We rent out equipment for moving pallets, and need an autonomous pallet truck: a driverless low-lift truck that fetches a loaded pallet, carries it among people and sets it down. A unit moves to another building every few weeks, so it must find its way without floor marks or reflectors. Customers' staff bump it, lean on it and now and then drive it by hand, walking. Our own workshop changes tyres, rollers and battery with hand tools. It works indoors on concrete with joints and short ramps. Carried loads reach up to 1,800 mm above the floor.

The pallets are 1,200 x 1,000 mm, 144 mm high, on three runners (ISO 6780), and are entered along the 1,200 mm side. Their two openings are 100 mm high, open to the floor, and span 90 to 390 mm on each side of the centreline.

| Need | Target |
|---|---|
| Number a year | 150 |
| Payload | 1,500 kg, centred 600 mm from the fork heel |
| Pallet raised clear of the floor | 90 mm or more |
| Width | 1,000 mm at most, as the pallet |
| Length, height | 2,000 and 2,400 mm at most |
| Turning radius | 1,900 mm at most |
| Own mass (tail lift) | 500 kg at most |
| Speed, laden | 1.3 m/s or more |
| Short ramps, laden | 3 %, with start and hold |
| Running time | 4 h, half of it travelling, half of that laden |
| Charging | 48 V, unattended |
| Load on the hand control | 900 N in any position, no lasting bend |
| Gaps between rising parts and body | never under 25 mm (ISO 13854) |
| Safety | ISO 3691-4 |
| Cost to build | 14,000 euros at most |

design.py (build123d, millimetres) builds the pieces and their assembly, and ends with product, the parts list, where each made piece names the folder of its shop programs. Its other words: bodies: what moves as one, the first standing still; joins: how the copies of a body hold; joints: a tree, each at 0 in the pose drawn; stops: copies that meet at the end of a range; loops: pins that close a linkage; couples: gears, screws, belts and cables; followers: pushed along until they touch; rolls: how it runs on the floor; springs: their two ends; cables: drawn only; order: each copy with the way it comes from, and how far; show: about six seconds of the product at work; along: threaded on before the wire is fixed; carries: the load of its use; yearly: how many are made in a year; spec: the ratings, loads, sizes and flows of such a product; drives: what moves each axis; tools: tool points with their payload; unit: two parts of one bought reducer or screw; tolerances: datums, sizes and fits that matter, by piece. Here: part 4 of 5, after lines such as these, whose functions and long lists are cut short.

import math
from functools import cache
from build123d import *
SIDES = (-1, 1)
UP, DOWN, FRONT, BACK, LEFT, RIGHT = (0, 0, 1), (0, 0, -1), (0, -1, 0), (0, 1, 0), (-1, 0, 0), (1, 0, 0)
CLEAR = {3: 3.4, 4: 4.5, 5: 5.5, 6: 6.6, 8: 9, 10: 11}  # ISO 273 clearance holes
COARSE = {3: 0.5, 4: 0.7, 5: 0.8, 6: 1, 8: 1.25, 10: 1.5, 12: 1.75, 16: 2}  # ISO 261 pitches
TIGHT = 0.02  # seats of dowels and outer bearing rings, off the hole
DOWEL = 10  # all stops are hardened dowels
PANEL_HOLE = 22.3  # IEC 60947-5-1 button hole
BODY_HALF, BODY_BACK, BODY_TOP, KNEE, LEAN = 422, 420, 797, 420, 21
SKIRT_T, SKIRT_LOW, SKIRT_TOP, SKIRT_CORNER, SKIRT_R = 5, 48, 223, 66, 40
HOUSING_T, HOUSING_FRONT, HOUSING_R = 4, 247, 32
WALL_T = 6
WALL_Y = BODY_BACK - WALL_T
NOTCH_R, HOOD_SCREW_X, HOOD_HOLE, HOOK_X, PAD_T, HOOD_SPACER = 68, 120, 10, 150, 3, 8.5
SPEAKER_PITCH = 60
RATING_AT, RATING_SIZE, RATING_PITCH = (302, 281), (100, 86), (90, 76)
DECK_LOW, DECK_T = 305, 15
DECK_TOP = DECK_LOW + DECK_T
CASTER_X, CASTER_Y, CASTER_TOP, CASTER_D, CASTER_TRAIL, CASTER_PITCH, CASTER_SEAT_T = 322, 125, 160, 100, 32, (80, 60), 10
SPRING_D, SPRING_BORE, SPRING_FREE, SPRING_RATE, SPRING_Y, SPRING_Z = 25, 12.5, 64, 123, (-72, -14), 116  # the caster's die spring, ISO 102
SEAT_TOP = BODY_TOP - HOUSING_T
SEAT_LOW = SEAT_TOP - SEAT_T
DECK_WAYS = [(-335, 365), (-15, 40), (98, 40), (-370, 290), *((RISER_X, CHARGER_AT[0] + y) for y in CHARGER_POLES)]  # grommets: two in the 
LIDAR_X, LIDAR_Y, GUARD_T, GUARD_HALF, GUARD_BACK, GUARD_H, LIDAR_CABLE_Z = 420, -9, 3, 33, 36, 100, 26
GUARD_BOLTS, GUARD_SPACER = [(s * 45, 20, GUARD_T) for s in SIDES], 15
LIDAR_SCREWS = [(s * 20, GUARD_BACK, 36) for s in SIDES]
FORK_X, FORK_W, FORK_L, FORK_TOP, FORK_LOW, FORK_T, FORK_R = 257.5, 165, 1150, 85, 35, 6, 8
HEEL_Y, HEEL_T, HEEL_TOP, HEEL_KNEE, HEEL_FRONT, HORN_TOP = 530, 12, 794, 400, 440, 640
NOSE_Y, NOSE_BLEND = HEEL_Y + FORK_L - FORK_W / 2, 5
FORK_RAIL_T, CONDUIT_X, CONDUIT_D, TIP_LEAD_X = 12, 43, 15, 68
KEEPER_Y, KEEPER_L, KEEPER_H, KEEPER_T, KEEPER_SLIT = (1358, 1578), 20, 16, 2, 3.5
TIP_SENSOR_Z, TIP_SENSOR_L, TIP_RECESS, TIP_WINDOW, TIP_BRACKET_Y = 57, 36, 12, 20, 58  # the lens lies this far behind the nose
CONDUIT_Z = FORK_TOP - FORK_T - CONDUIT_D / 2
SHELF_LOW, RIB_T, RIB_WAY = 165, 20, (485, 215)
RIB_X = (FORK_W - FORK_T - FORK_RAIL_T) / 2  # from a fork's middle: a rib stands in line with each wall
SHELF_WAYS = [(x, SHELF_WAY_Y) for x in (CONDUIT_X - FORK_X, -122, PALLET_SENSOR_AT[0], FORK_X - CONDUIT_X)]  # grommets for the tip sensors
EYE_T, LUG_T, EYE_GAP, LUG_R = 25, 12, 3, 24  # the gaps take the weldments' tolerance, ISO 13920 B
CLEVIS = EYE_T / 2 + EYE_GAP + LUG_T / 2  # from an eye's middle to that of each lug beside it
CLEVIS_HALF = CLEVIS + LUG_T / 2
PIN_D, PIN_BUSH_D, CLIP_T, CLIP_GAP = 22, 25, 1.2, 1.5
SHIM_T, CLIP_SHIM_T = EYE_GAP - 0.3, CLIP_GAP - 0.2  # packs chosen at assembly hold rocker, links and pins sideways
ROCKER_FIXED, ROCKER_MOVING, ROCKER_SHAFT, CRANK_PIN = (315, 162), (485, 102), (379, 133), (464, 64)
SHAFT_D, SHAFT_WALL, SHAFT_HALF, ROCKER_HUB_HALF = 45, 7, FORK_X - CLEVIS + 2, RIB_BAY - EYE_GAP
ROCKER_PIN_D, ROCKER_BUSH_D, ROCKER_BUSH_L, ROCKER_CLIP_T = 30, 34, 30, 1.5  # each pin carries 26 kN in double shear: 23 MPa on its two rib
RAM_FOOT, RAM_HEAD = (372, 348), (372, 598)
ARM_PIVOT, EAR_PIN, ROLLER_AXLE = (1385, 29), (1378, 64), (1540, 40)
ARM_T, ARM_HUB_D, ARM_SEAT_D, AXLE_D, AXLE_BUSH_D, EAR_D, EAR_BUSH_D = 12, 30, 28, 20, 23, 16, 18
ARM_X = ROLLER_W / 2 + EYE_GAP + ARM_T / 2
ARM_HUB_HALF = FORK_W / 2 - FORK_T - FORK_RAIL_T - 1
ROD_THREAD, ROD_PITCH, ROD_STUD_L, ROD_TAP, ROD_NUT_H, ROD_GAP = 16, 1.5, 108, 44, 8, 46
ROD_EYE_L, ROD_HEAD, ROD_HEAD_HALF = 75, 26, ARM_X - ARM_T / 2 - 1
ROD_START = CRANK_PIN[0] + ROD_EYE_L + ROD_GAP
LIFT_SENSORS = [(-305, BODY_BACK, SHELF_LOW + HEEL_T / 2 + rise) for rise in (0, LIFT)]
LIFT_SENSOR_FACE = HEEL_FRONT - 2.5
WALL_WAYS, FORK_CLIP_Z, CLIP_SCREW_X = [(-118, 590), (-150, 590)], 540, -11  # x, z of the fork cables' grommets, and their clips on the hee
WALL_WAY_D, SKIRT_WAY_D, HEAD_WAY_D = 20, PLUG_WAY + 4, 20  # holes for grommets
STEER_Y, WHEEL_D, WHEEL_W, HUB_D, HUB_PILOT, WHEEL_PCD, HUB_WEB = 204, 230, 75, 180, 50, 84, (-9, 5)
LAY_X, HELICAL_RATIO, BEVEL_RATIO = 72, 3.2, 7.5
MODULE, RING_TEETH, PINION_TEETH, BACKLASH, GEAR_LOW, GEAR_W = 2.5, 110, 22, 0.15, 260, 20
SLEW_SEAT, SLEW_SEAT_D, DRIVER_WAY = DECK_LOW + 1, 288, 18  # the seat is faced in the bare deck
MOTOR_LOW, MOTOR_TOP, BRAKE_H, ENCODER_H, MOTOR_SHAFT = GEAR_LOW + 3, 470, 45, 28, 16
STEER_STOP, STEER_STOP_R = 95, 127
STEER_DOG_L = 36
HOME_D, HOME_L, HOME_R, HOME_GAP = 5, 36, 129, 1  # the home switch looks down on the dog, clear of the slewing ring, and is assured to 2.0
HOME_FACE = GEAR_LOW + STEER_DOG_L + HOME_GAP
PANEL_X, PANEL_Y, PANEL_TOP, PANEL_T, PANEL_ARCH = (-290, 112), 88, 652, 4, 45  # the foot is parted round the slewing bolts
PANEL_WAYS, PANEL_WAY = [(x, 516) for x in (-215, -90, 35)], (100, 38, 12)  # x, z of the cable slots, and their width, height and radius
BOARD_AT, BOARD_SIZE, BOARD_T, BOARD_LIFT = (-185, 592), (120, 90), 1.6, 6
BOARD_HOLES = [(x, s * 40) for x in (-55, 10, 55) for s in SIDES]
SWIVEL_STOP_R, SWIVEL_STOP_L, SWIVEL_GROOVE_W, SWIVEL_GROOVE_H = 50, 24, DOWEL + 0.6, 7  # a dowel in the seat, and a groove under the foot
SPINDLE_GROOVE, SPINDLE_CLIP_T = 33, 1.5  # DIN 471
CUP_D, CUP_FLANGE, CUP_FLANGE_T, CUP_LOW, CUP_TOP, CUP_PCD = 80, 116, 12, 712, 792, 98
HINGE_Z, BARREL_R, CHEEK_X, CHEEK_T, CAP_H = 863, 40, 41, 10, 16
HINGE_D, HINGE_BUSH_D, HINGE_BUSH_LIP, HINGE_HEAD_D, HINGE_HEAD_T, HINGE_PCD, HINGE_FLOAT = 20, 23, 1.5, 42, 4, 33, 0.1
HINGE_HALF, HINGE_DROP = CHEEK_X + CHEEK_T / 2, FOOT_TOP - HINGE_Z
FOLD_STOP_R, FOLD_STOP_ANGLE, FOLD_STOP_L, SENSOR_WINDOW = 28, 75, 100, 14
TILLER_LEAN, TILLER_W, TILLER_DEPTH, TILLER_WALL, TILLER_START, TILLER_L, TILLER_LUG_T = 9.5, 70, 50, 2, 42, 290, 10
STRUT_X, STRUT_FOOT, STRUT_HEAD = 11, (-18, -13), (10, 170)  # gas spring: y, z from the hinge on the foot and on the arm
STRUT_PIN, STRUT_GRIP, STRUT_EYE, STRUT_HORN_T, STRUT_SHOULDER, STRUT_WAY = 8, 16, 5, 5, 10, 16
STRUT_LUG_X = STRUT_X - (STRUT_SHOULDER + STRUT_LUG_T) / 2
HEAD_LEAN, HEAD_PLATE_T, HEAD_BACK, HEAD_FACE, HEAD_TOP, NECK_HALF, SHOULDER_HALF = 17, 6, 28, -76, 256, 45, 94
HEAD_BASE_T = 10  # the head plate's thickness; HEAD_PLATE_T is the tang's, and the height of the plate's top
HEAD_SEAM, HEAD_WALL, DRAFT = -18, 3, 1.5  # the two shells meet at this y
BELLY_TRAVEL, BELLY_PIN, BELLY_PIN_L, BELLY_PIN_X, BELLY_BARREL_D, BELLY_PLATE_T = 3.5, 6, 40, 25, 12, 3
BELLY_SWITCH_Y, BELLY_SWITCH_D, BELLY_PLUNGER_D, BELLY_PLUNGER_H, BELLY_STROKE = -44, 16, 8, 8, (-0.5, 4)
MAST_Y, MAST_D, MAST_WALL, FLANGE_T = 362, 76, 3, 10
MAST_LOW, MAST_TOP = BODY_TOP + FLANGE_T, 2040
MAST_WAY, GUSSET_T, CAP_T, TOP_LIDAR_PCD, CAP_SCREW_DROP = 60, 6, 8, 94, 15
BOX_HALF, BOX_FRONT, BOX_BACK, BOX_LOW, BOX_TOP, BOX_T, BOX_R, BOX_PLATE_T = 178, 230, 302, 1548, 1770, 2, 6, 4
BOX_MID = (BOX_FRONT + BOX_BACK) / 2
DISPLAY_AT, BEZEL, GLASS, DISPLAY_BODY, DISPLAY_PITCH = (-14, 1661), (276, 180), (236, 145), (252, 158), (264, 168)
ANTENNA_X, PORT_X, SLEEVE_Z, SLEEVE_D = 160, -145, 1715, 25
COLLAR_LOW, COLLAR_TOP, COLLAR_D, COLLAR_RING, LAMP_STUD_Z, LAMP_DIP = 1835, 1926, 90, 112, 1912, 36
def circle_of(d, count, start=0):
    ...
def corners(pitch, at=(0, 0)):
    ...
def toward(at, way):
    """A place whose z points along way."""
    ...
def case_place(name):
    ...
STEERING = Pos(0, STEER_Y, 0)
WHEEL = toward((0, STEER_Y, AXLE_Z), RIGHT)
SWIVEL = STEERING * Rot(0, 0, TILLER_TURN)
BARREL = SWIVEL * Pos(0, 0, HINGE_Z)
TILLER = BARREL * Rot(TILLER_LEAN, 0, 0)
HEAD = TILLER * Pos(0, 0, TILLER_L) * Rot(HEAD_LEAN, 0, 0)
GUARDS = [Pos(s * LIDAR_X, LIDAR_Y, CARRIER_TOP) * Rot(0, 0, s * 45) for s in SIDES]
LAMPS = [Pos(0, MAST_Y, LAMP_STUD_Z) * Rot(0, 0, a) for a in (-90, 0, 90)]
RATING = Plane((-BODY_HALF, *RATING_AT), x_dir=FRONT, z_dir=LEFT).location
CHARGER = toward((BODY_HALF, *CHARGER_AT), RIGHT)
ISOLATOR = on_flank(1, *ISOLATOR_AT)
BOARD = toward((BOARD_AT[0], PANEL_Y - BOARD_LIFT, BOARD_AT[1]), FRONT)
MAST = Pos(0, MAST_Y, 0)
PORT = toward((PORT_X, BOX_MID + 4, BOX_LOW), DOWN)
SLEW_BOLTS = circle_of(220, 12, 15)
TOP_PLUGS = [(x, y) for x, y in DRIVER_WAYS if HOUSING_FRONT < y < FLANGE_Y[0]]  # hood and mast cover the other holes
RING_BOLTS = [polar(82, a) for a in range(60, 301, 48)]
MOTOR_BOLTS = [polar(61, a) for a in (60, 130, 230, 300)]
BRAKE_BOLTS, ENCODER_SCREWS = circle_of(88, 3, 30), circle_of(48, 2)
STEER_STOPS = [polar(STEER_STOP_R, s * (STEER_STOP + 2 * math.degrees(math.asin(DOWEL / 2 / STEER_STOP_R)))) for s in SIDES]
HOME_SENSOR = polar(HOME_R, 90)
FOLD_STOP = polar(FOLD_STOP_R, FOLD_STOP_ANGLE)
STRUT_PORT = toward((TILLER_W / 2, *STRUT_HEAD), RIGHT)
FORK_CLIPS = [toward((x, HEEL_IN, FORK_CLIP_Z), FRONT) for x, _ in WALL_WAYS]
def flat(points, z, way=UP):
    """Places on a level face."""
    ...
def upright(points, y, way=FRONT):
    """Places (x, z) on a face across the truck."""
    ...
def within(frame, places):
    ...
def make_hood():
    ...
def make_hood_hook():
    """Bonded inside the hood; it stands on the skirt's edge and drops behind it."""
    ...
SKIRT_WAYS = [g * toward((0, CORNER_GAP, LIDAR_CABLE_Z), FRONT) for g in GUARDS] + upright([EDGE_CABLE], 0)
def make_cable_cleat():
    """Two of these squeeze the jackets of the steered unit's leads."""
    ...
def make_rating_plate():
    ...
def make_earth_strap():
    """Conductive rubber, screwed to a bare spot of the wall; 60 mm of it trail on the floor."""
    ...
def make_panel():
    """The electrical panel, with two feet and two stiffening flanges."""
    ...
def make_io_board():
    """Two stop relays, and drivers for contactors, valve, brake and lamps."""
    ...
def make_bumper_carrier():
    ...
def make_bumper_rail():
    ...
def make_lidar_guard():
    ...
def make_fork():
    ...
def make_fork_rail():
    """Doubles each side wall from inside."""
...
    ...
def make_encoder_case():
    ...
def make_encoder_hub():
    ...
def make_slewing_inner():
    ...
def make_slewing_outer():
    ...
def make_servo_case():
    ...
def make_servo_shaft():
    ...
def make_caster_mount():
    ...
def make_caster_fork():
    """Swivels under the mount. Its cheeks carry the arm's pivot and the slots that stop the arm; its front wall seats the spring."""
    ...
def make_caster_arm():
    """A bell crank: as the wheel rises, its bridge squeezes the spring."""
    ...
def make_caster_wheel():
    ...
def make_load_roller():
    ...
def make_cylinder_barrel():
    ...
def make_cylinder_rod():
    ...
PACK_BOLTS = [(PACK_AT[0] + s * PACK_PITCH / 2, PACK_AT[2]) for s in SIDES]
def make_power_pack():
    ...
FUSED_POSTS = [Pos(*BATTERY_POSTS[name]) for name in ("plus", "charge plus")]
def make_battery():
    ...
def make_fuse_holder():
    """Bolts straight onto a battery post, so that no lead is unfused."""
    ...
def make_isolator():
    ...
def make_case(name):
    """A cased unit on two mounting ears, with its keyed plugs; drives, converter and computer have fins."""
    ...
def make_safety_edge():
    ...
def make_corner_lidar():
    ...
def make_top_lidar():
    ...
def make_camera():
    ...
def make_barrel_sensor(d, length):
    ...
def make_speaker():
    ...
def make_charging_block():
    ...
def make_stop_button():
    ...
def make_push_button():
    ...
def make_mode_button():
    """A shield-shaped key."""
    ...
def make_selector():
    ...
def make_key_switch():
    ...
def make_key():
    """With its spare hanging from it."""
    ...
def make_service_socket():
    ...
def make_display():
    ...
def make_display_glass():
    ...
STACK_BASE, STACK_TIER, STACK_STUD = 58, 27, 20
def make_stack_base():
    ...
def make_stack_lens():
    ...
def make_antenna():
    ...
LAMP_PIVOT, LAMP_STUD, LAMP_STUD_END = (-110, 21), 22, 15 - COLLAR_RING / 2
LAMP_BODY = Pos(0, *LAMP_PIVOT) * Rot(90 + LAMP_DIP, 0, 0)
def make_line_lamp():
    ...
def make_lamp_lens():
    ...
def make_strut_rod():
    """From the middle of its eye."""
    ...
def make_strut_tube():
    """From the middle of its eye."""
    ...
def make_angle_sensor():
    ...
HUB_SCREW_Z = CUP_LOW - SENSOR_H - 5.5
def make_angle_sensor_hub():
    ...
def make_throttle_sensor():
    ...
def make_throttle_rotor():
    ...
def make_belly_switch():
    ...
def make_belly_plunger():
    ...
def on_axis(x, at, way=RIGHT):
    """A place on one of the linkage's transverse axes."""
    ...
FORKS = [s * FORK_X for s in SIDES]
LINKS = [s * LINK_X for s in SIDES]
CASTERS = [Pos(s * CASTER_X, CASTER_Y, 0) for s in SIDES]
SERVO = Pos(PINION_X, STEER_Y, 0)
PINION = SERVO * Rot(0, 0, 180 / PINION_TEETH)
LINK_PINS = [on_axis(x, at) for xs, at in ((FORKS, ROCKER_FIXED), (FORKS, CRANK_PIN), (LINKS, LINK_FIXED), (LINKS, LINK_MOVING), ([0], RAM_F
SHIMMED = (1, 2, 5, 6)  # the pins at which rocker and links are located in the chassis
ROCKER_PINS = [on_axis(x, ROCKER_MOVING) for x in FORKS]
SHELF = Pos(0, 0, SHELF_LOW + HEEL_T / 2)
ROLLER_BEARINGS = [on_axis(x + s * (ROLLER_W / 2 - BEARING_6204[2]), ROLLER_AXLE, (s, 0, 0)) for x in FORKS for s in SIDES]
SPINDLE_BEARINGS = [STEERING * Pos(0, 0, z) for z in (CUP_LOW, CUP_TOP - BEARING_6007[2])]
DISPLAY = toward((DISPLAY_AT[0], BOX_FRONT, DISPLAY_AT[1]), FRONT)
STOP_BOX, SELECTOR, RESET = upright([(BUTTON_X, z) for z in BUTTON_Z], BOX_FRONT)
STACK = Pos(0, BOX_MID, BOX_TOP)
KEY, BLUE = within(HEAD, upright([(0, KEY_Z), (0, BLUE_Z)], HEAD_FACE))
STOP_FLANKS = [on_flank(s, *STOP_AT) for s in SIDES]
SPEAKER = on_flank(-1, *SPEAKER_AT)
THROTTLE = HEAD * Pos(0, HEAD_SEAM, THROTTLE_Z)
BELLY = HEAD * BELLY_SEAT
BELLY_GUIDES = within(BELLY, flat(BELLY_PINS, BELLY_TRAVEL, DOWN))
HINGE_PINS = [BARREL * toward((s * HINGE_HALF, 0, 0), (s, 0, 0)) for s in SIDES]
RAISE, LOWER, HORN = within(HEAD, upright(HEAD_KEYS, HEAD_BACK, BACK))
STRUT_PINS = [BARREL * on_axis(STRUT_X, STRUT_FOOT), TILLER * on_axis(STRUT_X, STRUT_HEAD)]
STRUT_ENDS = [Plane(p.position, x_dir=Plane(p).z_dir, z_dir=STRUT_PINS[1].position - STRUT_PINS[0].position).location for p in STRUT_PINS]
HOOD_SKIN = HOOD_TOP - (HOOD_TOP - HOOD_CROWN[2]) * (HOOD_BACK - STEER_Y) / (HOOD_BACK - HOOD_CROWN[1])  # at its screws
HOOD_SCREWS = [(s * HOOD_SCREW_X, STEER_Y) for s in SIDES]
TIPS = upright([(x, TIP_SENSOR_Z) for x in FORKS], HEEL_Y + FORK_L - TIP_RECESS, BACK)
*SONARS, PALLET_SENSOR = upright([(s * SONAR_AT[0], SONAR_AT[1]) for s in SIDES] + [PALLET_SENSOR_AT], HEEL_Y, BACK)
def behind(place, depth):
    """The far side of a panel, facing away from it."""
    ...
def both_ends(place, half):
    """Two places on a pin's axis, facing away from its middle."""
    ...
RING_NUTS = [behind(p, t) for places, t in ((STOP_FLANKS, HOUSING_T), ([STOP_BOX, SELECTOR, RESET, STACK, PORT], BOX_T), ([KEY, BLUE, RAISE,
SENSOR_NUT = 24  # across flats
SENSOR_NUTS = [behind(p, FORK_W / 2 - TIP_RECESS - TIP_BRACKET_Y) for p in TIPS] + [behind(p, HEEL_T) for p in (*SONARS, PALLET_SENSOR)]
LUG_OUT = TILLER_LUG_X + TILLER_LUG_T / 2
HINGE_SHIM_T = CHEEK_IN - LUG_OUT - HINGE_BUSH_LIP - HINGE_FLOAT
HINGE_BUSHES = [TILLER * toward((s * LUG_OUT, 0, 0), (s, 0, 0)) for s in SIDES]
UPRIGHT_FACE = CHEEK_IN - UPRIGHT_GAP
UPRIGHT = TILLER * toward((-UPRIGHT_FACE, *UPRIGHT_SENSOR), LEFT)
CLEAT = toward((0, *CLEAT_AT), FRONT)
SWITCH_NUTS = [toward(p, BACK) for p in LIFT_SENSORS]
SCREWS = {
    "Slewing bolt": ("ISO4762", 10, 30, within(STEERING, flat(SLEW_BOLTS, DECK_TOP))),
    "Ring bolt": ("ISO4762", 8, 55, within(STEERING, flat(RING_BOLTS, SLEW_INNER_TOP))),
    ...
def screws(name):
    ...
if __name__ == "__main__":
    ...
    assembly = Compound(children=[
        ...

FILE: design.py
        Location() * make_hood(),  # Hood-1
        *[Pos(s * HOOK_X, 0, 0) * make_hood_hook() for s in SIDES],  # Hood hook
        *[Pos(x, y, z) * make_ring(7.7, 18, PAD_T) for z in (SEAT_TOP, HOOD_SKIN) for x, y in HOOD_SCREWS],  # Hood washer
        *[Pos(x, y, SEAT_TOP) * make_ring(6.2, 8, HOOD_SPACER) for x, y in HOOD_SCREWS],  # Hood spacer
        RATING * make_rating_plate(),  # Rating plate-1
        *[RATING * Pos(x, y, 1) * make_rivet() for x, y in corners(RATING_PITCH)],  # Rivet
        Location() * make_earth_strap(),  # Earth strap-1
        *[at * make_plug(DRIVER_WAY, HOUSING_T) for at in flat(TOP_PLUGS, BODY_TOP)],  # Top plug
        Location() * make_bumper_carrier(),  # Bumper carrier-1
        Location() * make_bumper_rail(),  # Bumper rail-1
        Location() * make_safety_edge(),  # Safety edge-1
        *[at * make_lidar_guard() for at in GUARDS],  # Lidar guard
        *[at * make_corner_lidar() for at in GUARDS],  # Corner lidar
        *[at * make_caster_mount() for at in CASTERS],  # Caster mount
        *[at * make_caster_fork() for at in CASTERS],  # Caster fork
        *[at * make_caster_arm() for at in CASTERS],  # Caster arm
        *[at * toward((0, SPRING_Y[0], SPRING_Z), BACK) * make_ring(SPRING_BORE, SPRING_D, SPRING_Y[1] - SPRING_Y[0]) for at in CASTERS],  # Caster spring
        *[at * toward((0, CASTER_TRAIL, CASTER_D / 2), RIGHT) * make_caster_wheel() for at in CASTERS],  # Caster wheel
        STEERING * make_slewing_outer(),  # Slewing outer ring-1
        STEERING * make_slewing_inner(),  # Slewing inner ring-1
        STEERING * make_ring_gear(),  # Ring gear-1
        STEERING * Pos(STEER_STOP_R, 0, GEAR_LOW) * make_ring(0, DOWEL, STEER_DOG_L),  # Steering dog-1
        *[STEERING * Pos(x, y, DECK_TOP - 30) * make_ring(0, DOWEL, 30) for x, y in STEER_STOPS],  # Steering stop
        STEERING * make_reducer_housing(),  # Reducer housing-1
        STEERING * make_reducer_input(),  # Reducer input-1
        STEERING * Pos(LAY_X, 0, 0) * make_reducer_layshaft(),  # Reducer layshaft-1
        WHEEL * make_reducer_output(),  # Reducer output-1
        WHEEL * make_wheel_hub(),  # Wheel hub-1
        WHEEL * make_drive_tyre(),  # Drive tyre-1
        STEERING * make_motor_stator(),  # Traction stator-1
        STEERING * make_motor_rotor(),  # Traction rotor-1
        STEERING * make_brake_magnet(),  # Brake magnet-1
        STEERING * make_brake_disc(),  # Brake disc-1
        STEERING * make_encoder_case(),  # Encoder case-1
        STEERING * make_encoder_hub(),  # Encoder hub-1
        SERVO * make_servo_case(),  # Steering servo-1
        PINION * make_servo_shaft(),  # Steering servo shaft-1
        PINION * make_steering_pinion(),  # Steering pinion-1
        SERVO * Pos(0, 0, PINION_LOW - 2.5) * make_ring(CLEAR[6], 30, 2.5),  # Pinion washer-1
        STEERING * make_gear_guard(),  # Gear guard-1
        *[CLEAT * Rot(a, 0, 0) * make_cable_cleat() for a in (180, 0)],  # Cable cleat
        Location() * make_heel_plate(),  # Heel plate-1
        SHELF * make_heel_shelf(),  # Heel shelf-1
        *[SHELF * Pos(x, 0, 0) * Rot(0, a, 0) * make_rib_tie() for x, a in zip(FORKS, (180, 0))],  # Rib tie
        Location() * make_heel_cover(),  # Heel cover-1
        Location() * make_heel_apron(),  # Heel apron-1
        *[at * make_cable_clip() for at in FORK_CLIPS],  # Cable clip
        *[at * make_grommet(SKIRT_WAY_D, HEEL_T) for at in flat(SHELF_WAYS, SHELF_LOW + HEEL_T)],  # Shelf grommet
        *[Pos(x + s * RIB_X, 0, 0) * make_heel_rib() for x in FORKS for s in SIDES],  # Heel rib
        *[Pos(s * CLEVIS, 0, 0) * make_lift_horn() for s in SIDES],  # Lift horn
        *[Pos(x + s * CLEVIS, 0, 0) * make_link_lug() for x in LINKS for s in SIDES],  # Link lug
        *[Pos(x, 0, 0) * make_fork() for x in FORKS],  # Fork
        *[Pos(x + s * FORK_RAIL_X, 0, 0) * make_fork_rail() for x in FORKS for s in SIDES],  # Fork rail
        *[Pos(x, NOSE_Y, 0) * make_nose_band() for x in FORKS],  # Nose band
        *[Pos(x, NOSE_Y, 0) * make_nose_cap() for x in FORKS],  # Nose cap
        *[Pos(x, NOSE_Y, 0) * make_tip_bracket() for x in FORKS],  # Tip bracket
        *[toward((s * (FORK_X - CONDUIT_X), HEEL_Y + 8, CONDUIT_Z), BACK) * make_conduit() for s in SIDES],  # Conduit
        *[Pos(s * (FORK_X - FORK_RAIL_X + (FORK_RAIL_T + KEEPER_T) / 2), y, 0) * make_lead_keeper() for s in SIDES for y in KEEPER_Y],  # Lead keeper
        on_axis(0, ROCKER_SHAFT) * make_rocker_shaft(),  # Rocker shaft-1
        *[Pos(x + s * CLEVIS, 0, 0) * make_bell_crank() for x in FORKS for s in SIDES],  # Bell crank
        *[at * make_rocker_hub() for at in ROCKER_PINS],  # Rocker hub
        *[at * make_rocker_pin() for at in ROCKER_PINS],  # Rocker pin
        *[at * Pos(0, 0, s * ROCKER_CLIP_X) * make_circlip(ROCKER_PIN_D - 2 * ROCKER_GROOVE, 38, ROCKER_CLIP_T) for at in ROCKER_PINS for s in SIDES],  # Rocker circlip
        *[p * make_ring(ROCKER_PIN_D + 0.1, 42, CLIP_SHIM_T) for at in ROCKER_PINS for p in both_ends(at, RIB_X + RIB_T / 2)],  # Rocker pin shim
        *[Pos(x, 0, 0) * make_upper_link() for x in LINKS],  # Upper link
        *[at * make_link_pin() for at in LINK_PINS],  # Link pin
        *[at * Pos(0, 0, s * CLIP_X) * make_circlip(PIN_D - 1, 28) for at in LINK_PINS for s in SIDES],  # Circlip
        *[at * make_bush(PIN_D, PIN_BUSH_D, EYE_T) for at in LINK_PINS[:8]],  # Link bush
        *[p * make_bush(ROCKER_PIN_D, ROCKER_BUSH_D, ROCKER_BUSH_L) for at in ROCKER_PINS for p in both_ends(at, ROCKER_HUB_HALF - ROCKER_BUSH_L / 2)],  # Rocker bush
        *[on_axis(s * (FORK_X + ROCKER_HUB_HALF), ROCKER_MOVING, (s, 0, 0)) * make_ring(ROCKER_PIN_D + 0.1, 42, SHIM_T) for s in SIDES],  # Rocker shim
        *[p * make_ring(PIN_D + 0.1, 32, SHIM_T) for k in SHIMMED for p in both_ends(LINK_PINS[k - 1], CLEVIS - LUG_T / 2 - SHIM_T)],  # Pivot shim
        *[p * make_ring(PIN_D + 0.1, 32, CLIP_SHIM_T) for at in LINK_PINS for p in both_ends(at, CLEVIS_HALF)],  # Pin shim
        Pos(0, *RAM_FOOT) * make_cylinder_barrel(),  # Cylinder barrel-1
        Pos(0, *RAM_FOOT) * make_cylinder_rod(),  # Cylinder rod-1
        Location() * make_power_pack(),  # Power pack-1
        *[Pos(x, *CRANK_PIN) * make_rod_eye() for x in FORKS],  # Rod eye
        *[toward((x, ROD_START - ROD_GAP / 2, CRANK_PIN[1]), BACK) * make_rod_stud() for x in FORKS],  # Rod stud
        *[toward((x, ROD_START - ROD_NUT_H, CRANK_PIN[1]), BACK) * make_nut(ROD_THREAD, 24, ROD_NUT_H) for x in FORKS],  # Rod locknut
        *[toward((x, ROD_START - ROD_GAP, CRANK_PIN[1]), BACK) * make_nut(ROD_THREAD, 24, ROD_NUT_H) for x in FORKS],  # Eye locknut
        *[toward((x, ROD_START, CRANK_PIN[1]), FRONT) * make_push_rod() for x in FORKS],  # Push rod
        *[on_axis(x, EAR_PIN) * make_rod_head() for x in FORKS],  # Rod head
        *[on_axis(x + s * (ROD_HEAD_HALF - 10), EAR_PIN) * make_bush(EAR_D, EAR_BUSH_D, 20) for x in FORKS for s in SIDES],  # Rod bush
        *[on_axis(x, EAR_PIN) * make_ear_pin() for x in FORKS],  # Ear pin
        *[on_axis(x + s * EAR_CLIP_X, EAR_PIN) * make_circlip(EAR_D - 0.8, 21, EAR_CLIP_T) for x in FORKS for s in SIDES],  # Ear circlip
        *[p * make_ring(EAR_D + 0.1, 22, CLIP_SHIM_T) for x in FORKS for p in both_ends(on_axis(x, EAR_PIN), ARM_X + ARM_T / 2)],  # Ear shim
        *[Pos(x + s * ARM_X, 0, 0) * make_roller_arm() for x in FORKS for s in SIDES],  # Roller arm
        *[on_axis(x, ARM_PIVOT) * make_arm_hub() for x in FORKS],  # Arm hub
        *[on_axis(x + s * (ARM_HUB_HALF - 12.5), ARM_PIVOT) * make_bush(AXLE_D, AXLE_BUSH_D, 25) for x in FORKS for s in SIDES],  # Arm bush
        *[on_axis(x, ARM_PIVOT) * make_arm_pin() for x in FORKS],  # Arm pin
        *[on_axis(x, ROLLER_AXLE) * make_roller_axle() for x in FORKS],  # Roller axle
        *[on_axis(x, ROLLER_AXLE) * make_load_roller() for x in FORKS],  # Load roller
        *[at * make_ring(20, 28.6, 14) for at in ROLLER_BEARINGS],  # Roller bearing inner
        *[at * make_ring(28.8, 47, 14) for at in ROLLER_BEARINGS],  # Roller bearing outer
        *[at * Pos(0, 0, BEARING_6204[2]) * make_ring(AXLE_D + 0.1, 28, SHIM_T) for at in ROLLER_BEARINGS],  # Roller shim
        *[at * make_barrel_sensor(18, TIP_SENSOR_L) for at in TIPS],  # Tip sensor
        *[at * make_barrel_sensor(18, 50) for at in SONARS],  # Ultrasonic sensor
        PALLET_SENSOR * make_barrel_sensor(18, 28),  # Pallet sensor-1
        *[at * make_nut(18, SENSOR_NUT, 4) for at in SENSOR_NUTS],  # Sensor nut
        Location() * make_camera(),  # Pallet camera-1
        *[toward((x, LIFT_SENSOR_FACE, z), BACK) * make_barrel_sensor(12, 45) for x, _, z in LIFT_SENSORS],  # Lift switch
        STEERING * toward((*HOME_SENSOR, HOME_FACE), DOWN) * make_barrel_sensor(HOME_D, HOME_L),  # Home switch-1
        STEERING * Pos(*HOME_SENSOR, DECK_TOP) * make_nut(HOME_D, 7, 2.5),  # Home switch nut-1
        *[at * make_nut(12, 17, 4) for at in SWITCH_NUTS],  # Switch nut
        *[at * make_grommet(WALL_WAY_D, WALL_T) for at in upright(WALL_WAYS, BODY_BACK, BACK)],  # Grommet
        *[at * make_grommet(SKIRT_WAY_D, SKIRT_T) for at in SKIRT_WAYS],  # Skirt grommet
        *[at * make_grommet(WALL_WAY_D, DECK_T) for at in flat(DECK_WAYS, DECK_TOP)],  # Deck grommet
        Location() * make_battery(),  # Battery-1
        *[at * make_fuse_holder() for at in FUSED_POSTS],  # Fuse holder
        ISOLATOR * make_isolator(),  # Battery isolator-1
        Location() * make_panel(),  # Panel-1
        *[at * make_panel_grommet() for at in upright(PANEL_WAYS, PANEL_Y)],  # Panel grommet
        Location() * make_edge_trim(),  # Edge trim-1
        case_place("Traction drive") * make_case("Traction drive"),  # Traction drive-1
        case_place("Steering drive") * make_case("Steering drive"),  # Steering drive-1
        case_place("Main contactor") * make_case("Main contactor"),  # Main contactor-1
        case_place("Fuse block") * make_case("Fuse block"),  # Fuse block-1
        case_place("Navigation controller") * make_case("Navigation controller"),  # Navigation controller-1
        case_place("Safety controller") * make_case("Safety controller"),  # Safety controller-1
        case_place("Ethernet switch") * make_case("Ethernet switch"),  # Ethernet switch-1
        case_place("Converter") * make_case("Converter"),  # Converter-1
        case_place("Sensor hub") * make_case("Sensor hub"),  # Sensor hub-1
        case_place("Wi-Fi client") * make_case("Wi-Fi client"),  # Wi-Fi client-1
        BOARD * make_io_board(),  # IO board-1
        *[at * make_ring(3, 4.2, PANEL_T + BOARD_LIFT) for at in within(BOARD, flat(BOARD_HOLES, -BOARD_LIFT - PANEL_T))],  # Standoff
        SPEAKER * make_speaker(),  # Speaker-1
        CHARGER * make_charging_block(),  # Charging block-1
        *[at * make_ring(PANEL_HOLE, 60, 1.5) for at in STOP_FLANKS],  # Stop collar
        *[at * make_stop_button() for at in [*(p * Pos(0, 0, 1.5) for p in STOP_FLANKS), STOP_BOX]],  # Stop button
        *[at * make_ring(22, 29, 5) for at in RING_NUTS],  # Ring nut
        STEERING * make_bearing_cup(),  # Bearing cup-1
        *[at * make_spindle_bearing_inner() for at in SPINDLE_BEARINGS],  # Spindle bearing inner

        *[at * make_ring(44.2, *BEARING_6007[1:]) for at in SPINDLE_BEARINGS],  # Spindle bearing outer
        STEERING * make_ring(64, CUP_D, 6, CUP_TOP),  # Friction ring-1
        STEERING * make_angle_sensor(),  # Tiller sensor-1
        SWIVEL * make_angle_sensor_hub(),  # Tiller sensor hub-1
        SWIVEL * make_tiller_spindle(),  # Tiller spindle-1
        SWIVEL * Pos(0, 0, CUP_LOW - SPINDLE_CLIP_T / 2) * make_circlip(SPINDLE_GROOVE, 43, SPINDLE_CLIP_T),  # Spindle circlip-1
        SWIVEL * make_tiller_foot(),  # Tiller foot-1
        STEERING * Pos(0, SWIVEL_STOP_R, SEAT_LOW) * make_ring(0, DOWEL, SWIVEL_STOP_L),  # Swivel stop-1
        *[BARREL * Pos(s * CHEEK_X, 0, 0) * make_hinge_cheek() for s in SIDES],  # Hinge cheek
        BARREL * make_hinge_guard(),  # Hinge guard-1
        BARREL * make_hinge_apron(),  # Hinge apron-1
        *[BARREL * Pos(STRUT_X + s * (STRUT_GRIP - STRUT_HORN_T) / 2, 0, 0) * make_strut_horn() for s in SIDES],  # Strut horn
        *[at * make_flanged_bush() for at in HINGE_BUSHES],  # Hinge bush
        *[at * Pos(0, 0, -CHEEK_T - HINGE_SHIM_T) * make_ring(HINGE_D + 0.1, 28, HINGE_SHIM_T) for at in HINGE_PINS],  # Hinge shim
        STRUT_ENDS[0] * make_strut_rod(),  # Gas strut rod-1
        STRUT_ENDS[1] * make_strut_tube(),  # Gas strut tube-1
        STRUT_PINS[0] * make_strut_pin(),  # Strut pin-1
        STRUT_PINS[0] * Pos(0, 0, STRUT_GROOVE) * Rot(0, 0, -90) * make_strut_clip(),  # Strut clip-1
        STRUT_PINS[1] * Pos(0, 0, -STRUT_SHOULDER / 2) * make_shoulder_screw(STRUT_PIN, STRUT_SHOULDER),  # Strut screw-1
        TILLER * STRUT_PORT * make_plug(STRUT_WAY, TILLER_WALL),  # Arm plug-1
        TILLER * Pos(STRUT_LUG_X, 0, 0) * make_strut_lug(),  # Strut lug-1
        *[at * make_hinge_pin() for at in HINGE_PINS],  # Hinge pin
        *[TILLER * Pos(s * TILLER_LUG_X, 0, 0) * make_tiller_lug() for s in SIDES],  # Tiller lug
        TILLER * on_axis(0, FOLD_STOP) * make_ring(0, DOWEL - TIGHT, FOLD_STOP_L, -FOLD_STOP_L / 2),  # Fold stop-1
        UPRIGHT * make_barrel_sensor(5, 25),  # Upright sensor-1
        behind(UPRIGHT, UPRIGHT_FACE - LUG_OUT + TILLER_LUG_T) * make_nut(5, 7, 2.5),  # Upright sensor nut-1
        TILLER * make_tiller_arm(),  # Tiller arm-1
        *[TILLER * toward((s * HINGE_HALF, 0, 0), (s, 0, 0)) * make_hinge_cap() for s in SIDES],  # Hinge cap
        *[TILLER * toward((s * (HINGE_HALF + CAP_SEAT), 0, 0), (s, 0, 0)) * make_ring(4.3, 12, 1) for s in SIDES],  # Cap washer
        *[TILLER * Rot(0, 0, a) * make_hinge_cover() for a in (0, 180)],  # Hinge cover
        HEAD * make_head_plate(),  # Head plate-1
        HEAD * Pos(0, 0, HEAD_PLATE_T) * make_grommet(HEAD_WAY_D, HEAD_BASE_T),  # Head grommet-1
        HEAD * make_head_tang(),  # Head tang-1
        HEAD * make_head_front(),  # Head front-1
        HEAD * make_head_back(),  # Head back-1
        HEAD * make_throttle_sensor(),  # Throttle sensor-1
        THROTTLE * toward((0, 0, 0), RIGHT) * make_throttle_rotor(),  # Throttle rotor-1
        THROTTLE * toward((0, 0, 0), RIGHT) * make_throttle_shaft(),  # Throttle shaft-1
        THROTTLE * make_left_wing(),  # Left wing-1
        THROTTLE * make_right_wing(),  # Right wing-1
        BELLY * make_belly_switch(),  # Belly switch-1
        BELLY * make_belly_plunger(),  # Belly plunger-1
        HEAD * make_belly_button(),  # Belly button-1
        BELLY * make_belly_guide(),  # Belly guide-1
        *[at * make_ring(5, 6, 8, -8) for at in BELLY_GUIDES],  # Belly insert
        *[at * make_shoulder_screw(BELLY_PIN, BELLY_PIN_L) for at in BELLY_GUIDES],  # Belly pin
        behind(BELLY, BELLY_PLATE_T + HEAD_WALL) * make_nut(BELLY_SWITCH_D, 19, 4),  # Belly switch nut-1
        KEY * make_key_switch(),  # Key switch-1
        KEY * make_key(),  # Key-1
        BLUE * make_mode_button(),  # Mode button-1
        RAISE * make_push_button(),  # Lift button-1
        LOWER * make_push_button(),  # Lower button-1
        HORN * make_push_button(),  # Horn button-1
        Location() * make_mast_flange(),  # Mast flange-1
        MAST * make_mast(),  # Mast-1
        *[Pos(0, MAST_Y, MAST_LOW) * Rot(0, 0, a) * make_mast_gusset() for a in (180, 0)],  # Mast gusset
        Location() * make_screen_bracket(),  # Screen bracket-1
        toward((0, BOX_BACK, SLEEVE_Z), BACK) * make_cable_sleeve(),  # Cable sleeve-1
        toward((0, BOX_BACK, SLEEVE_Z), FRONT) * make_grommet(SLEEVE_D - 4, SLEEVE_L),  # Sleeve liner-1
        Location() * make_screen_back(),  # Screen back-1
        Location() * make_screen_shell(),  # Screen shell-1
        Location() * make_screen_front(),  # Screen front-1
        Location() * make_screen_frame(),  # Screen frame-1
        DISPLAY * make_display(),  # Display-1
        DISPLAY * make_display_glass(),  # Display glass-1
        SELECTOR * make_selector(),  # Selector-1
        RESET * make_push_button(),  # Reset button-1
        PORT * make_service_socket(),  # Service socket-1
        STACK * make_stack_base(),  # Stack light-1
        STACK * Pos(0, 0, STACK_BASE) * make_stack_lens(),  # Green tier-1
        STACK * Pos(0, 0, STACK_BASE + STACK_TIER) * make_stack_lens(),  # Amber tier-1
        *[Pos(s * ANTENNA_X, BOX_MID, BOX_TOP) * make_antenna() for s in SIDES],  # Antenna
        *[behind(Pos(s * ANTENNA_X, BOX_MID, BOX_TOP), BOX_T) * make_nut(6, 10, 3.2) for s in SIDES],  # Antenna nut
        MAST * make_lamp_collar(),  # Lamp collar-1
        *[at * make_line_lamp() for at in LAMPS],  # Line lamp
        *[at * LAMP_BODY * make_lamp_lens() for at in LAMPS],  # Lamp lens
        *[at * toward((0, -COLLAR_RING / 2, 0), FRONT) * make_nut(12, 18, 6) for at in LAMPS],  # Lamp nut
        MAST * make_mast_cap(),  # Mast cap-1
        Pos(0, MAST_Y, MAST_TOP + CAP_T) * make_top_lidar(),  # Navigation lidar-1
        *screws("Slewing bolt"),  # Slewing bolt
        *screws("Ring bolt"),  # Ring bolt
        *screws("Motor bolt"),  # Motor bolt
        *screws("Brake bolt"),  # Brake bolt
        *screws("Encoder screw"),  # Encoder screw
        *screws("Wheel bolt"),  # Wheel bolt
        *screws("Servo bolt"),  # Servo bolt
        *screws("Pinion screw"),  # Pinion screw
        *screws("Gear guard screw"),  # Gear guard screw
        *screws("Cleat screw"),  # Cleat screw
        *screws("Caster bolt"),  # Caster bolt
        *screws("Pack bolt"),  # Pack bolt
        *screws("Battery bolt"),  # Battery bolt
        *screws("Terminal bolt"),  # Terminal bolt
        *screws("Isolator screw"),  # Isolator screw
        *screws("Panel bolt"),  # Panel bolt
        *screws("Case screw"),  # Case screw
        *screws("Wall case screw"),  # Wall case screw
        *screws("Hub screw"),  # Hub screw
        *screws("Client screw"),  # Client screw
        *screws("Board screw"),  # Board screw
        *screws("Bumper screw"),  # Bumper screw
        *[p * make_ring(6.2, 11, GUARD_SPACER) for g in GUARDS for p in within(g, GUARD_BOLTS)],  # Guard spacer
        *screws("Guard bolt"),  # Guard bolt
        *screws("Lidar screw"),  # Lidar screw
        *screws("Speaker screw"),  # Speaker screw
        *screws("Charger screw"),  # Charger screw
        *screws("Strap screw"),  # Strap screw
        *screws("Hood screw"),  # Hood screw
        *screws("Heel cover screw"),  # Heel cover screw
        *screws("Clip screw"),  # Clip screw
        *screws("Camera screw"),  # Camera screw
        *screws("Arm set screw"),  # Arm set screw
        *screws("Axle set screw"),  # Axle set screw
        *screws("Cup screw"),  # Cup screw
        *screws("Sensor screw"),  # Sensor screw
        *screws("Hub set screw"),  # Hub set screw
        *screws("Cap screw"),  # Cap screw
        *screws("Cover screw"),  # Cover screw
        *screws("Face screw"),  # Face screw
        *screws("Back screw"),  # Back screw
        *screws("Grip screw"),  # Grip screw
        *screws("Throttle screw"),  # Throttle screw
        *screws("Wing screw"),  # Wing screw
        *screws("Hinge screw"),  # Hinge screw
        *screws("Mast bolt"),  # Mast bolt
        *screws("Box screw"),  # Box screw
        *screws("Display screw"),  # Display screw
        *screws("Collar set screw"),  # Collar set screw
        *screws("Mast cap screw"),  # Mast cap screw
        *screws("Top lidar screw"),  # Top lidar screw
    ])


# ---------------------------------------------------------------- the product

DARK, BLACK, ZINC, RED = "#303236 paint", "#1b1c1e paint", "zinc steel", "#d8341f plastic"
S235, S355, DC01, ALLOY, ALU = "mild steel S235", "structural steel S355", "steel DC01", "alloy steel 42CrMo4", "aluminium 6061-T6"


def made(material, finish, *names, **more):
    return {n: {"folder": n.lower().replace(" ", "_"), "material": material, "finish": finish, **more} for n in names}


def bought(what, finish, grams, material="steel", **more):
    return {"bought": what, "finish": finish, "material": material, "grams": grams, **more}


def dowel(length):
    return bought(f"hardened dowel pin ISO 8734, {DOWEL} x {length}", "steel", round(0.62 * length), "bearing steel 100Cr6")


def thread(d, pitch, start, end, male=False, **hand):
    return {"male": male, "d": d, "pitch": pitch, "from": list(start), "to": list(end), **hand}


def tapped(d, places, depth, pitch=None, **hand):
    return [thread(d, pitch or COARSE[d], p.position, (p * Pos(0, 0, -depth)).position, **hand) for p in places]


def barrel(d, pitch, length):
    return [thread(d, pitch, (0, 0, 0), (0, 0, -length), True)]


def shoulder_screw(d, length, grams):
    size, reach = SHOULDER_SCREWS[d][:2]
    return bought(f"shoulder screw ISO 7379, {d} x {length}, M{size}", "steel", grams, threads=barrel(size, COARSE[size], reach))


def one(*names):
    return [f"{n}-1" for n in names]


def some(name, *numbers):
    return [f"{name}-{k}" for k in numbers]


def each(name, count=None):
    return some(name, *range(1, (count or len(SCREWS[name][3])) + 1))


def pair(name, side):
    """The two copies of a piece that belong to the left (1) or right (2) side."""
    return some(name, 2 * side - 1, 2 * side)


def pins(*numbers):
    return [c for k in numbers for c in (f"Link pin-{k}", *pair("Pin shim", k), *pair("Circlip", k))]


def joined(how, first, *others):
    return [[first, other, how] for other in others]


def way_of(place, way=UP):
    return [round(v, 6) for v in (place * Pos(*way)).position - place.position]


def spot(place, *at):
    return [round(v, 3) for v in (place * Pos(*at)).position]


def put(copies, way=None, travel=100):
    step = {"put": [copies] if isinstance(copies, str) else list(copies)}
    return {**step, "from": list(way), "travel": travel} if way else step


def led(copies, *moves):
    return {**put(copies), "path": [[round(v, 4) for v in m] for m in moves]}


def group(name, *steps):
    return {"group": name, "steps": list(steps)}


def driven(name, *numbers, well=0):
    """The steps that drive these screws, one for each direction."""
    _, _, length, places = SCREWS[name]
    ways = {}
    for k in numbers or range(1, len(places) + 1):
        ways.setdefault(tuple(way_of(places[k - 1])), []).append(f"{name}-{k}")
    return [put(copies, way, length + well + 2) for way, copies in ways.items()]


def brought(name, numbers, *moves):
    """Screws that come in round a corner; the moves lead from their place outward."""
    return led(some(name, *numbers), *moves)


def pinned(k, way):
    """A link pin with its shims and circlips."""
    return [put(f"Link pin-{k}", way, 140 if k == 9 else 66), *(put(c, (s, 0, 0), 7) for name in ("Pin shim", "Circlip") for c, s in zip(pair(name, k), SIDES))]


def nutted(device, nut, place, *more):
    """A panel device from outside, and its ring nut from within."""
    return [put([device, *more], way_of(place), 40), put(f"Ring nut-{nut}", way_of(place, DOWN), 34)]


def hinge(name, on, moves, at, axis=RIGHT, **more):
    return {"name": name, "type": "hinge", "on": on, "moves": moves, "at": list(at), "axis": list(axis), **more}


REDUCER = "helical bevel wheel gearbox 24:1, oil filled, tapered roller output with lip seal"
MOTOR = "brushless traction motor 48 V 1.5 kW 3000 rpm, 4.8 N m"
BRAKE = "spring-applied brake 16 N m, 24 V 25 W"
ENCODER = "hollow-shaft safety encoder 2500 lines, 5 V, with two independent outputs"
SLEWING = "sealed four-point slewing bearing 146 x 240 x 26"
SERVO_UNIT = "servo gearmotor 48 V 400 W with 40:1 planetary gearbox and two independent absolute encoders"
CASTER = f"sprung swivel castor 100 x 36, polyurethane, 300 kg, with compression spring {SPRING_RATE} N/mm, {SPRING_FREE} mm free"
CYLINDER = "hydraulic cylinder 40 / 28 x 120, single acting, 16 MPa"
SPINDLE_BEARING = "sealed ball bearing 6007, 35 x 62 x 14"
TILLER_SENSOR = "hollow-shaft absolute encoder, CAN, 24 V"
THROTTLE_UNIT = "self-centring Hall throttle switch with end stops, six inputs and CAN, 24 V"
BELLY_UNIT = "spring-return plunger switch 16 mm, 24 V, 4.5 mm travel, 15 N"
STRUT_UNIT = "oil-damped gas spring 8 / 18 x 40, 700 N, extending at 25 mm/s, with two eyes"
DISPLAY_UNIT = "10.1 inch touch panel 24 V 12 W with two outputs"
STACK_UNIT = "LED stack light 24 V 3 W"
LAMP_UNIT = "red LED line lamp 24 V 9 W with yoke"
KEY_UNIT = "key switch 22 mm with keys, 48 V 5 A"
BUSH = "steel-backed bronze and PTFE bush"
M22 = barrel(22, 1.5, 14)
BOTH = ((1, "left", -FORK_X), (2, "right", FORK_X))

# Laser-cut steel blanks go flat through a brush deburring machine, which breaks their edges 0.2 to 0.5; the break is not drawn
pieces = {
    **made(S235, DARK, "Skirt", "Housing", "Rear wall", "Caster seat", "Left shelf", "Right shelf", "Bumper tab", "Fork", "Nose band", "Nose cap", "Tip bracket", "Conduit"),
    **made(S355, DARK, "Deck", "Tiller seat", "Web", "Link rib", "Cylinder lug", "Heel plate", "Heel shelf", "Heel rib", "Rib tie", "Lift horn", "Link lug", "Fork rail"),
    **made(S355, BLACK, "Rocker shaft", "Rocker hub", "Bell crank", "Upper link", "Rod head", "Roller arm", "Arm hub", "Wheel hub", "Tiller spindle", "Tiller foot", "Head tang", "Lidar guard"),
    **made(S355, BLACK, "Hinge cheek", "Tiller lug", "Strut horn", "Strut lug"),
    **made(S355, BLACK, "Push rod", threads=tapped(ROD_THREAD, flat([(0, 0)], 0), ROD_TAP - 4, ROD_PITCH)),
    **made(S355, ZINC, "Rod eye", threads=tapped(ROD_THREAD, [toward((0, ROD_EYE_L, 0), BACK)], ROD_TAP - 4, ROD_PITCH, left=True)),
    **made(ALLOY, "blackened steel", "Rod stud", threads=[thread(ROD_THREAD, ROD_PITCH, *((0, 0, s * z) for z in STUD_THREAD), True, left=s < 0) for s in SIDES]),
    **made(S235, BLACK, "Bumper carrier", "Bumper rail", "Hinge guard", "Hinge apron", "Tiller arm", "Head plate", "Screen frame"),
    **made(S235, "#2c2e31 paint", "Mast", "Mast flange", "Mast gusset", "Screen bracket", "Cable sleeve", "Screen back"),
    **made(DC01, BLACK, "Screen shell", "Screen front", "Gear guard"),
    **made(DC01, DARK, "Heel cover", "Heel apron"),
    **made(S235, ZINC, "Panel"),
    **made(ALLOY, "steel", "Link pin", "Rocker pin", "Arm pin", "Ear pin", "Roller axle"),
    **made(ALLOY, "blackened steel", "Ring gear", "Steering pinion", "Hinge pin"),
    **made("stainless steel 304", "steel", "Throttle shaft"),
    **made(ALU, "aluminium", "Bearing cup"),
    **made(ALU, BLACK, "Lamp collar", "Mast cap"),
    **made("aluminium 5052-H32", "aluminium", "Rating plate"),
    **made("ABS", "#f5a300 paint", "Hood"),
    **made("PA12", "#1b1c1e plastic", "Hood hook", "Hinge cap", "Hinge cover", "Cable cleat", "Belly guide"),
    **made("PA6-GF30", "#232427 plastic", "Head front", "Head back"),
    **made("PA12", RED, "Left wing", "Right wing", "Belly button"),
    **made("rubber", "black rubber", "Earth strap"),
    **made("FR4", "green", "IO board"),
    **made(S235, DARK, "Lead keeper"),
    **{name: {"bought": f"{std} {'' if std == 'TAPPING' else 'M'}{d}x{length}", **({"finish": "steel"} if name in ("Guard bolt", "Cover screw") else {})} for name, (std, d, length, _) in SCREWS.items()},
    "Rod locknut": {"bought": f"ISO4035 M{ROD_THREAD}x{ROD_PITCH}"},
    "Eye locknut": bought(f"thin nut ISO 8675, M{ROD_THREAD} x {ROD_PITCH}, left-hand", ZINC, 19, threads=[thread(ROD_THREAD, ROD_PITCH, (0, 0, 0), (0, 0, ROD_NUT_H), left=True)]),
    "Antenna nut": {"bought": "ISO4035 M6"},
    "Rivet": {"bought": "RIVET 3x5"},
    "Standoff": {"bought": "STANDOFF M3x10"},
    "Strut clip": {"bought": "DIN6799 6", "flexible": True},
    "Belly pin": shoulder_screw(BELLY_PIN, BELLY_PIN_L, 13),
    "Belly insert": {"bought": "INSERT M5x8"},
    "Strut screw": shoulder_screw(STRUT_PIN, STRUT_SHOULDER, 12),
    "Lamp nut": {"bought": "ISO4035 M12"},
    "Steering dog": dowel(36),
    "Steering stop": dowel(30),
    "Swivel stop": dowel(SWIVEL_STOP_L),
    "Fold stop": bought(f"hardened and ground pin {DOWEL} f7 x {FOLD_STOP_L}", "steel", 62, "bearing steel 100Cr6"),
    "Roller bearing inner": {"bought": "BEARING 6204"},
    "Roller bearing outer": {"bought": "BEARING 6204"},
    "Spindle bearing inner": bought(SPINDLE_BEARING, "steel", 55, "bearing steel 100Cr6"),
    "Spindle bearing outer": bought(SPINDLE_BEARING, "steel", 100, "bearing steel 100Cr6"),
    "Circlip": bought("DIN 471 circlip 22 x 1.2", "blackened steel", 2, "spring steel", flexible=True),
    "Rocker circlip": bought("DIN 471 circlip 30 x 1.5", "blackened steel", 4, "spring steel", flexible=True),
    "Ear circlip": bought("DIN 471 circlip 16 x 1", "blackened steel", 1, "spring steel", flexible=True),
    "Spindle circlip": bought("DIN 471 circlip 35 x 1.5", "blackened steel", 5, "spring steel", flexible=True),
    "Link bush": bought(f"{BUSH} 22 x 25 x 25", "bronze", 21, "bronze"),
    "Arm bush": bought(f"{BUSH} 20 x 23 x 25", "bronze", 19, "bronze"),
    "Rod bush": bought(f"{BUSH} 16 x 18 x 20", "bronze", 8, "bronze"),
    "Rocker bush": bought(f"{BUSH} 30 x 34 x 30", "bronze", 45, "bronze"),
    "Hinge bush": bought(f"flanged {BUSH} 20 x 23 x 11.5", "bronze", 12, "bronze"),
    "Gas strut rod": bought(STRUT_UNIT, "chrome", 40),
    "Gas strut tube": bought(STRUT_UNIT, BLACK, 115),
    "Strut pin": bought(f"headed fork pin {STRUT_PIN} x {STRUT_GRIP} with groove", ZINC, 9),
    "Friction ring": bought("felt ring 64 x 80 x 6", "grey felt", 4, "felt"),
    "Cap washer": bought("large washer ISO 7093, 4.3 x 12 x 1", "blackened steel", 1),
    "Roller shim": bought(f"pack of shim rings DIN 988, 20 x 28, about {SHIM_T:g} thick", "steel", 6),
    "Rocker pin shim": bought(f"pack of shim rings DIN 988, 30 x 42, about {CLIP_SHIM_T:g} thick", "steel", 7),
    "Rocker shim": bought(f"pack of shim rings DIN 988, 30 x 42, about {SHIM_T:g} thick", "steel", 14),
    "Pivot shim": bought(f"pack of shim rings DIN 988, 22 x 32, about {SHIM_T:g} thick", "steel", 9),
    "Pin shim": bought(f"pack of shim rings DIN 988, 22 x 32, about {CLIP_SHIM_T:g} thick", "steel", 4),
    "Hinge shim": bought(f"pack of shim rings DIN 988, 20 x 28, about {HINGE_SHIM_T:g} thick", "steel", 3),
    "Ear shim": bought(f"pack of shim rings DIN 988, 16 x 22, about {CLIP_SHIM_T:g} thick", "steel", 2),
    "Pinion washer": bought("shaft end washer 6.6 x 30 x 2.5", ZINC, 13),
    "Hood washer": bought("rubber washer 7.7 x 18 x 3", "black rubber", 1, "rubber"),
    "Hood spacer": bought("spacer sleeve 6.2 x 8 x 8.5", ZINC, 1),
    "Cable clip": bought("P-clip for 6 mm cable", "black plastic", 1, "PA6"),
    "Deck grommet": bought("rubber grommet 20 x 16 for 15 mm plate", "black rubber", 4, "rubber"),
    "Grommet": bought("rubber grommet 20 x 16", "black rubber", 3, "rubber"),
    "Skirt grommet": bought("rubber grommet 16 x 12", "black rubber", 2, "rubber"),
    "Shelf grommet": bought("rubber grommet 16 x 12 for 12 mm plate", "black rubber", 2, "rubber"),
    "Head grommet": bought("rubber grommet 20 x 16 for 10 mm plate", "black rubber", 3, "rubber"),
    "Top plug": bought(f"rubber blanking plug for an {DRIVER_WAY} mm hole", "black rubber", 1, "rubber"),
    "Arm plug": bought(f"rubber blanking plug for a {STRUT_WAY} mm hole", "black rubber", 1, "rubber"),
    "Panel grommet": bought("oblong rubber grommet 100 x 38 for 4 mm sheet", "black rubber", 7, "rubber"),
    "Edge trim": bought("self-gripping rubber edge trim for 4 mm sheet", "black rubber", 28, "rubber"),
    "Sleeve liner": bought("rubber sleeve grommet 21 x 17", "black rubber", 5, "rubber"),
    "Ring nut": bought("panel ring nut M22 x 1.5", "black plastic", 2, "PA6", threads=[thread(22, 1.5, (0, 0, 0), (0, 0, 5))]),
    "Reducer housing": bought(REDUCER, BLACK, 15000, "cast iron", threads=tapped(8, flat(RING_BOLTS, GEAR_LOW), 20) + tapped(6, flat(MOTOR_BOLTS, MOTOR_LOW), 18)),
    "Reducer input": bought(REDUCER, "steel", 120),
    "Reducer layshaft": bought(REDUCER, "steel", 1300),
    "Reducer output": bought(REDUCER, "steel", 3300, threads=tapped(10, flat(circle_of(WHEEL_PCD, 5, 18), HUB_WEB[1], DOWN), 16.5)),
    "Drive tyre": bought("press-on polyurethane tyre 230 x 75 x 180 on a steel band", "#c98a1a plastic", 2800, "polyurethane"),
    "Traction stator": bought(MOTOR, "aluminium", 7000, "aluminium", threads=tapped(5, flat(BRAKE_BOLTS, MOTOR_TOP), 14)),
    "Traction rotor": bought(MOTOR, "steel", 3000),
    "Brake magnet": bought(BRAKE, ZINC, 2200, threads=tapped(3, flat(ENCODER_SCREWS, BRAKE_TOP), 10)),
    "Brake disc": bought(BRAKE, "blackened steel", 200),
    "Encoder case": bought(ENCODER, "black plastic", 110, "aluminium"),
    "Encoder hub": bought(ENCODER, "aluminium", 35, "aluminium"),
    "Slewing inner ring": bought(SLEWING, "steel", 1700),
    "Slewing outer ring": bought(SLEWING, "steel", 3000, threads=tapped(10, flat(SLEW_BOLTS, SLEW_SEAT), 23)),
    "Steering servo": bought(SERVO_UNIT, BLACK, 3600, "aluminium"),
    "Steering servo shaft": bought(SERVO_UNIT, "steel", 380, threads=tapped(6, flat([(0, 0)], PINION_LOW + 0.5, DOWN), 18)),
    "Caster mount": bought(CASTER, ZINC, 700),
    "Caster fork": bought(CASTER, ZINC, 600),
    "Caster arm": bought(CASTER, ZINC, 650),
    "Caster spring": bought(CASTER, "blackened steel", 90, "spring steel"),
    "Caster wheel": bought(CASTER, "black rubber", 800, "polyurethane"),
    "Load roller": bought("polyurethane load roller 80 x 80 on a steel core, for 6204 bearings", "#e8e6c8 plastic", 900, "polyurethane"),
    "Cylinder barrel": bought(CYLINDER, BLACK, 1700),
    "Cylinder rod": bought(CYLINDER, "chrome", 1200),
    "Power pack": bought("hydraulic power pack 48 V 0.8 kW, 2.3 L/min, with contactor, check and relief valves, and lowering valve with manual release and a pressure-compensated flow control of 2 L/min", "aluminium", 10500, "aluminium", threads=tapped(10, upright(PACK_BOLTS, WALL_Y, BACK), 18)),
    "Battery": bought("LiFePO4 battery 48 V 50 Ah with BMS protection and thermistor", "#24487a paint", 29000, threads=tapped(8, FUSED_POSTS, 16)),
    "Traction drive": bought("brushless motor controller 48 V 100 A, CAN, safe torque off, key input with precharge", "aluminium", 1300, "aluminium"),
    "Steering drive": bought("servo drive 48 V 30 A, CAN, safe torque off, key input with precharge", "aluminium", 450, "aluminium"),
    "Main contactor": bought("DC contactor 48 V 150 A, coil 24 V, with mirror contact", "black plastic", 450, "PA6"),
    "Fuse holder": bought("battery-post fuse holder with 125 A 58 V fuse", "black plastic", 110, "PA6"),
    "Battery isolator": bought("battery isolator switch 48 V 250 A, lockable", RED, 260, "PA6"),
    "Fuse block": bought("fuse block 58 V with two plus bars, a minus bar and fuses of 40, 30, 10 and 5 A", "black plastic", 220, "PA6"),
    "Navigation controller": bought("fanless navigation computer 24 V 25 W", BLACK, 1100, "aluminium"),
    "Safety controller": bought("two-channel safety controller 24 V 5 W, with speed and angle monitor", "yellow plastic", 400, "PC"),
    "Ethernet switch": bought("5-port Ethernet switch 24 V 4 W, with 24 V on its ports, each limited to 1 A", BLACK, 250),
    "Converter": bought("isolated DC-DC converter 48 V to 24 V 300 W, with remote input and overload shut-off", "aluminium", 600, "aluminium"),
    "Sensor hub": bought("sensor and Ethernet distribution box 24 V", "black plastic", 160, "PA6"),
    "Wi-Fi client": bought("Wi-Fi client 24 V 5 W", "aluminium", 220, "aluminium"),
    "Guard spacer": bought("spacer sleeve 6.2 x 11 x 15", ZINC, 8),
    "Safety edge": bought("rubber safety edge 24 x 33 with contact strip", "black rubber", 1300, "rubber"),
    "Corner lidar": bought("270 degree safety lidar 24 V 4 W, with fixed lead", "#232427 plastic", 250, "PC", threads=tapped(4, [toward((x, GUARD_BACK - GUARD_T, z), BACK) for x, _, z in LIDAR_SCREWS], 9)),
    "Navigation lidar": bought("360 degree navigation lidar 24 V 10 W", "#232427 plastic", 800, "aluminium", threads=tapped(5, flat(circle_of(TOP_LIDAR_PCD, 4, 45), 0, DOWN), 12)),
    "Pallet camera": bought("3D camera 24 V 4 W", "aluminium", 120, "aluminium"),
    "Tip sensor": bought("photoelectric sensor M18, 24 V", "chrome", 35, "brass", threads=barrel(18, 1, 30)),
    "Ultrasonic sensor": bought("ultrasonic sensor M18, 24 V", "chrome", 45, "brass", threads=barrel(18, 1, 44)),
    "Pallet sensor": bought("short photoelectric sensor M18, 24 V", "chrome", 28, "brass", threads=barrel(18, 1, 22)),
    "Sensor nut": bought("sensor lock nut M18 x 1", "chrome", 7, "brass", threads=[thread(18, 1, (0, 0, 0), (0, 0, 4))]),
    "Switch nut": bought("sensor lock nut M12 x 1", "chrome", 4, "brass", threads=[thread(12, 1, (0, 0, 0), (0, 0, 4))]),
    "Lift switch": bought("inductive sensor M12, 24 V, flush, 4 mm range", "chrome", 22, "brass", threads=barrel(12, 1, 39)),
    "Home switch": bought("inductive sensor M5, 24 V, flush, 2.5 mm range, long barrel", "chrome", 5, "brass", threads=barrel(HOME_D, 0.5, HOME_L - 6)),
    "Home switch nut": bought("sensor lock nut M5 x 0.5", "chrome", 0.5, "brass", threads=[thread(HOME_D, 0.5, (0, 0, 0), (0, 0, 2.5))]),
    "Upright sensor": bought("inductive sensor M5, 24 V, 2.5 mm range", "chrome", 4, "brass", threads=barrel(5, 0.5, 19)),
    "Upright sensor nut": bought("sensor lock nut M5 x 0.5", "chrome", 0.5, "brass", threads=[thread(5, 0.5, (0, 0, 0), (0, 0, 2.5))]),
    "Speaker": bought("voice annunciator 24 V 10 W", "#b9bcc0 plastic", 180, "ABS", threads=tapped(4, flat([(s * SPEAKER_PITCH / 2, 0) for s in SIDES], 0, DOWN), 11)),
    "Charging block": bought("two-pole charging contact plate 100 A", "copper", 350, "PA6"),
    "Stop collar": bought("yellow legend ring 60 mm", "#f2d21b plastic", 4, "ABS"),
    "Stop button": bought("emergency stop button 22 mm, two NC contacts", RED, 45, "PA6", threads=M22),
    "Selector": bought("selector switch 22 mm, 24 V", "black plastic", 30, "PA6", threads=M22),
    "Reset button": bought("push button 22 mm, yellow, 24 V", "#e3b51d plastic", 22, "PA6", threads=M22),
    "Mode button": bought("push button 22 mm, blue, 24 V", "#1d2f8a plastic", 22, "PA6", threads=M22),
    **{f"{job} button": bought("push button 22 mm, black, 24 V", "black plastic", 22, "PA6", threads=M22) for job in ("Lift", "Lower", "Horn")},
    "Key switch": bought(KEY_UNIT, "black plastic", 40, "PA6", threads=M22),
    "Key": bought(KEY_UNIT, "steel", 14, "brass"),
    "Service socket": bought("USB panel socket 22 mm", "black plastic", 15, "PA6", threads=M22),
    "Display": bought(DISPLAY_UNIT, "#151617 plastic", 1100, "aluminium", threads=tapped(3, flat(corners(DISPLAY_PITCH), 0, DOWN), 5)),
    "Display glass": bought(DISPLAY_UNIT, "#dfe9e6 plastic", 170, "glass"),
    "Stack light": bought(STACK_UNIT, "aluminium", 140, "aluminium", threads=M22),
    "Green tier": bought(STACK_UNIT, "#4fe08a plastic", 30, "PC"),
    "Amber tier": bought(STACK_UNIT, "#e08a2a plastic", 30, "PC"),
    "Antenna": bought("Wi-Fi rod antenna, bulkhead mount", "black plastic", 30, "ABS", threads=barrel(6, 1, 9)),
    "Line lamp": bought(LAMP_UNIT, BLACK, 380, "aluminium", threads=[thread(12, 1.75, (0, LAMP_STUD_END - LAMP_STUD, 0), (0, LAMP_STUD_END, 0), True)]),
    "Lamp lens": bought(LAMP_UNIT, "#ff3020 plastic", 40, "PC"),
    "Tiller sensor": bought(TILLER_SENSOR, "aluminium", 150, "aluminium"),
    "Tiller sensor hub": bought(TILLER_SENSOR, "steel", 60, threads=tapped(4, upright([(0, HUB_SCREW_Z)], -18.5), 6)),
    "Throttle sensor": bought(THROTTLE_UNIT, "black plastic", 25, "PA6"),
    "Throttle rotor": bought(THROTTLE_UNIT, "white plastic", 7, "PA6"),
    "Belly switch": bought(BELLY_UNIT, "black plastic", 6, "PA6", threads=barrel(BELLY_SWITCH_D, 1, 17)),
    "Belly switch nut": bought("panel nut M16 x 1", "chrome", 4, "brass", threads=[thread(BELLY_SWITCH_D, 1, (0, 0, 0), (0, 0, 4))]),
    "Belly plunger": bought(BELLY_UNIT, "black plastic", 3, "PA6"),
}
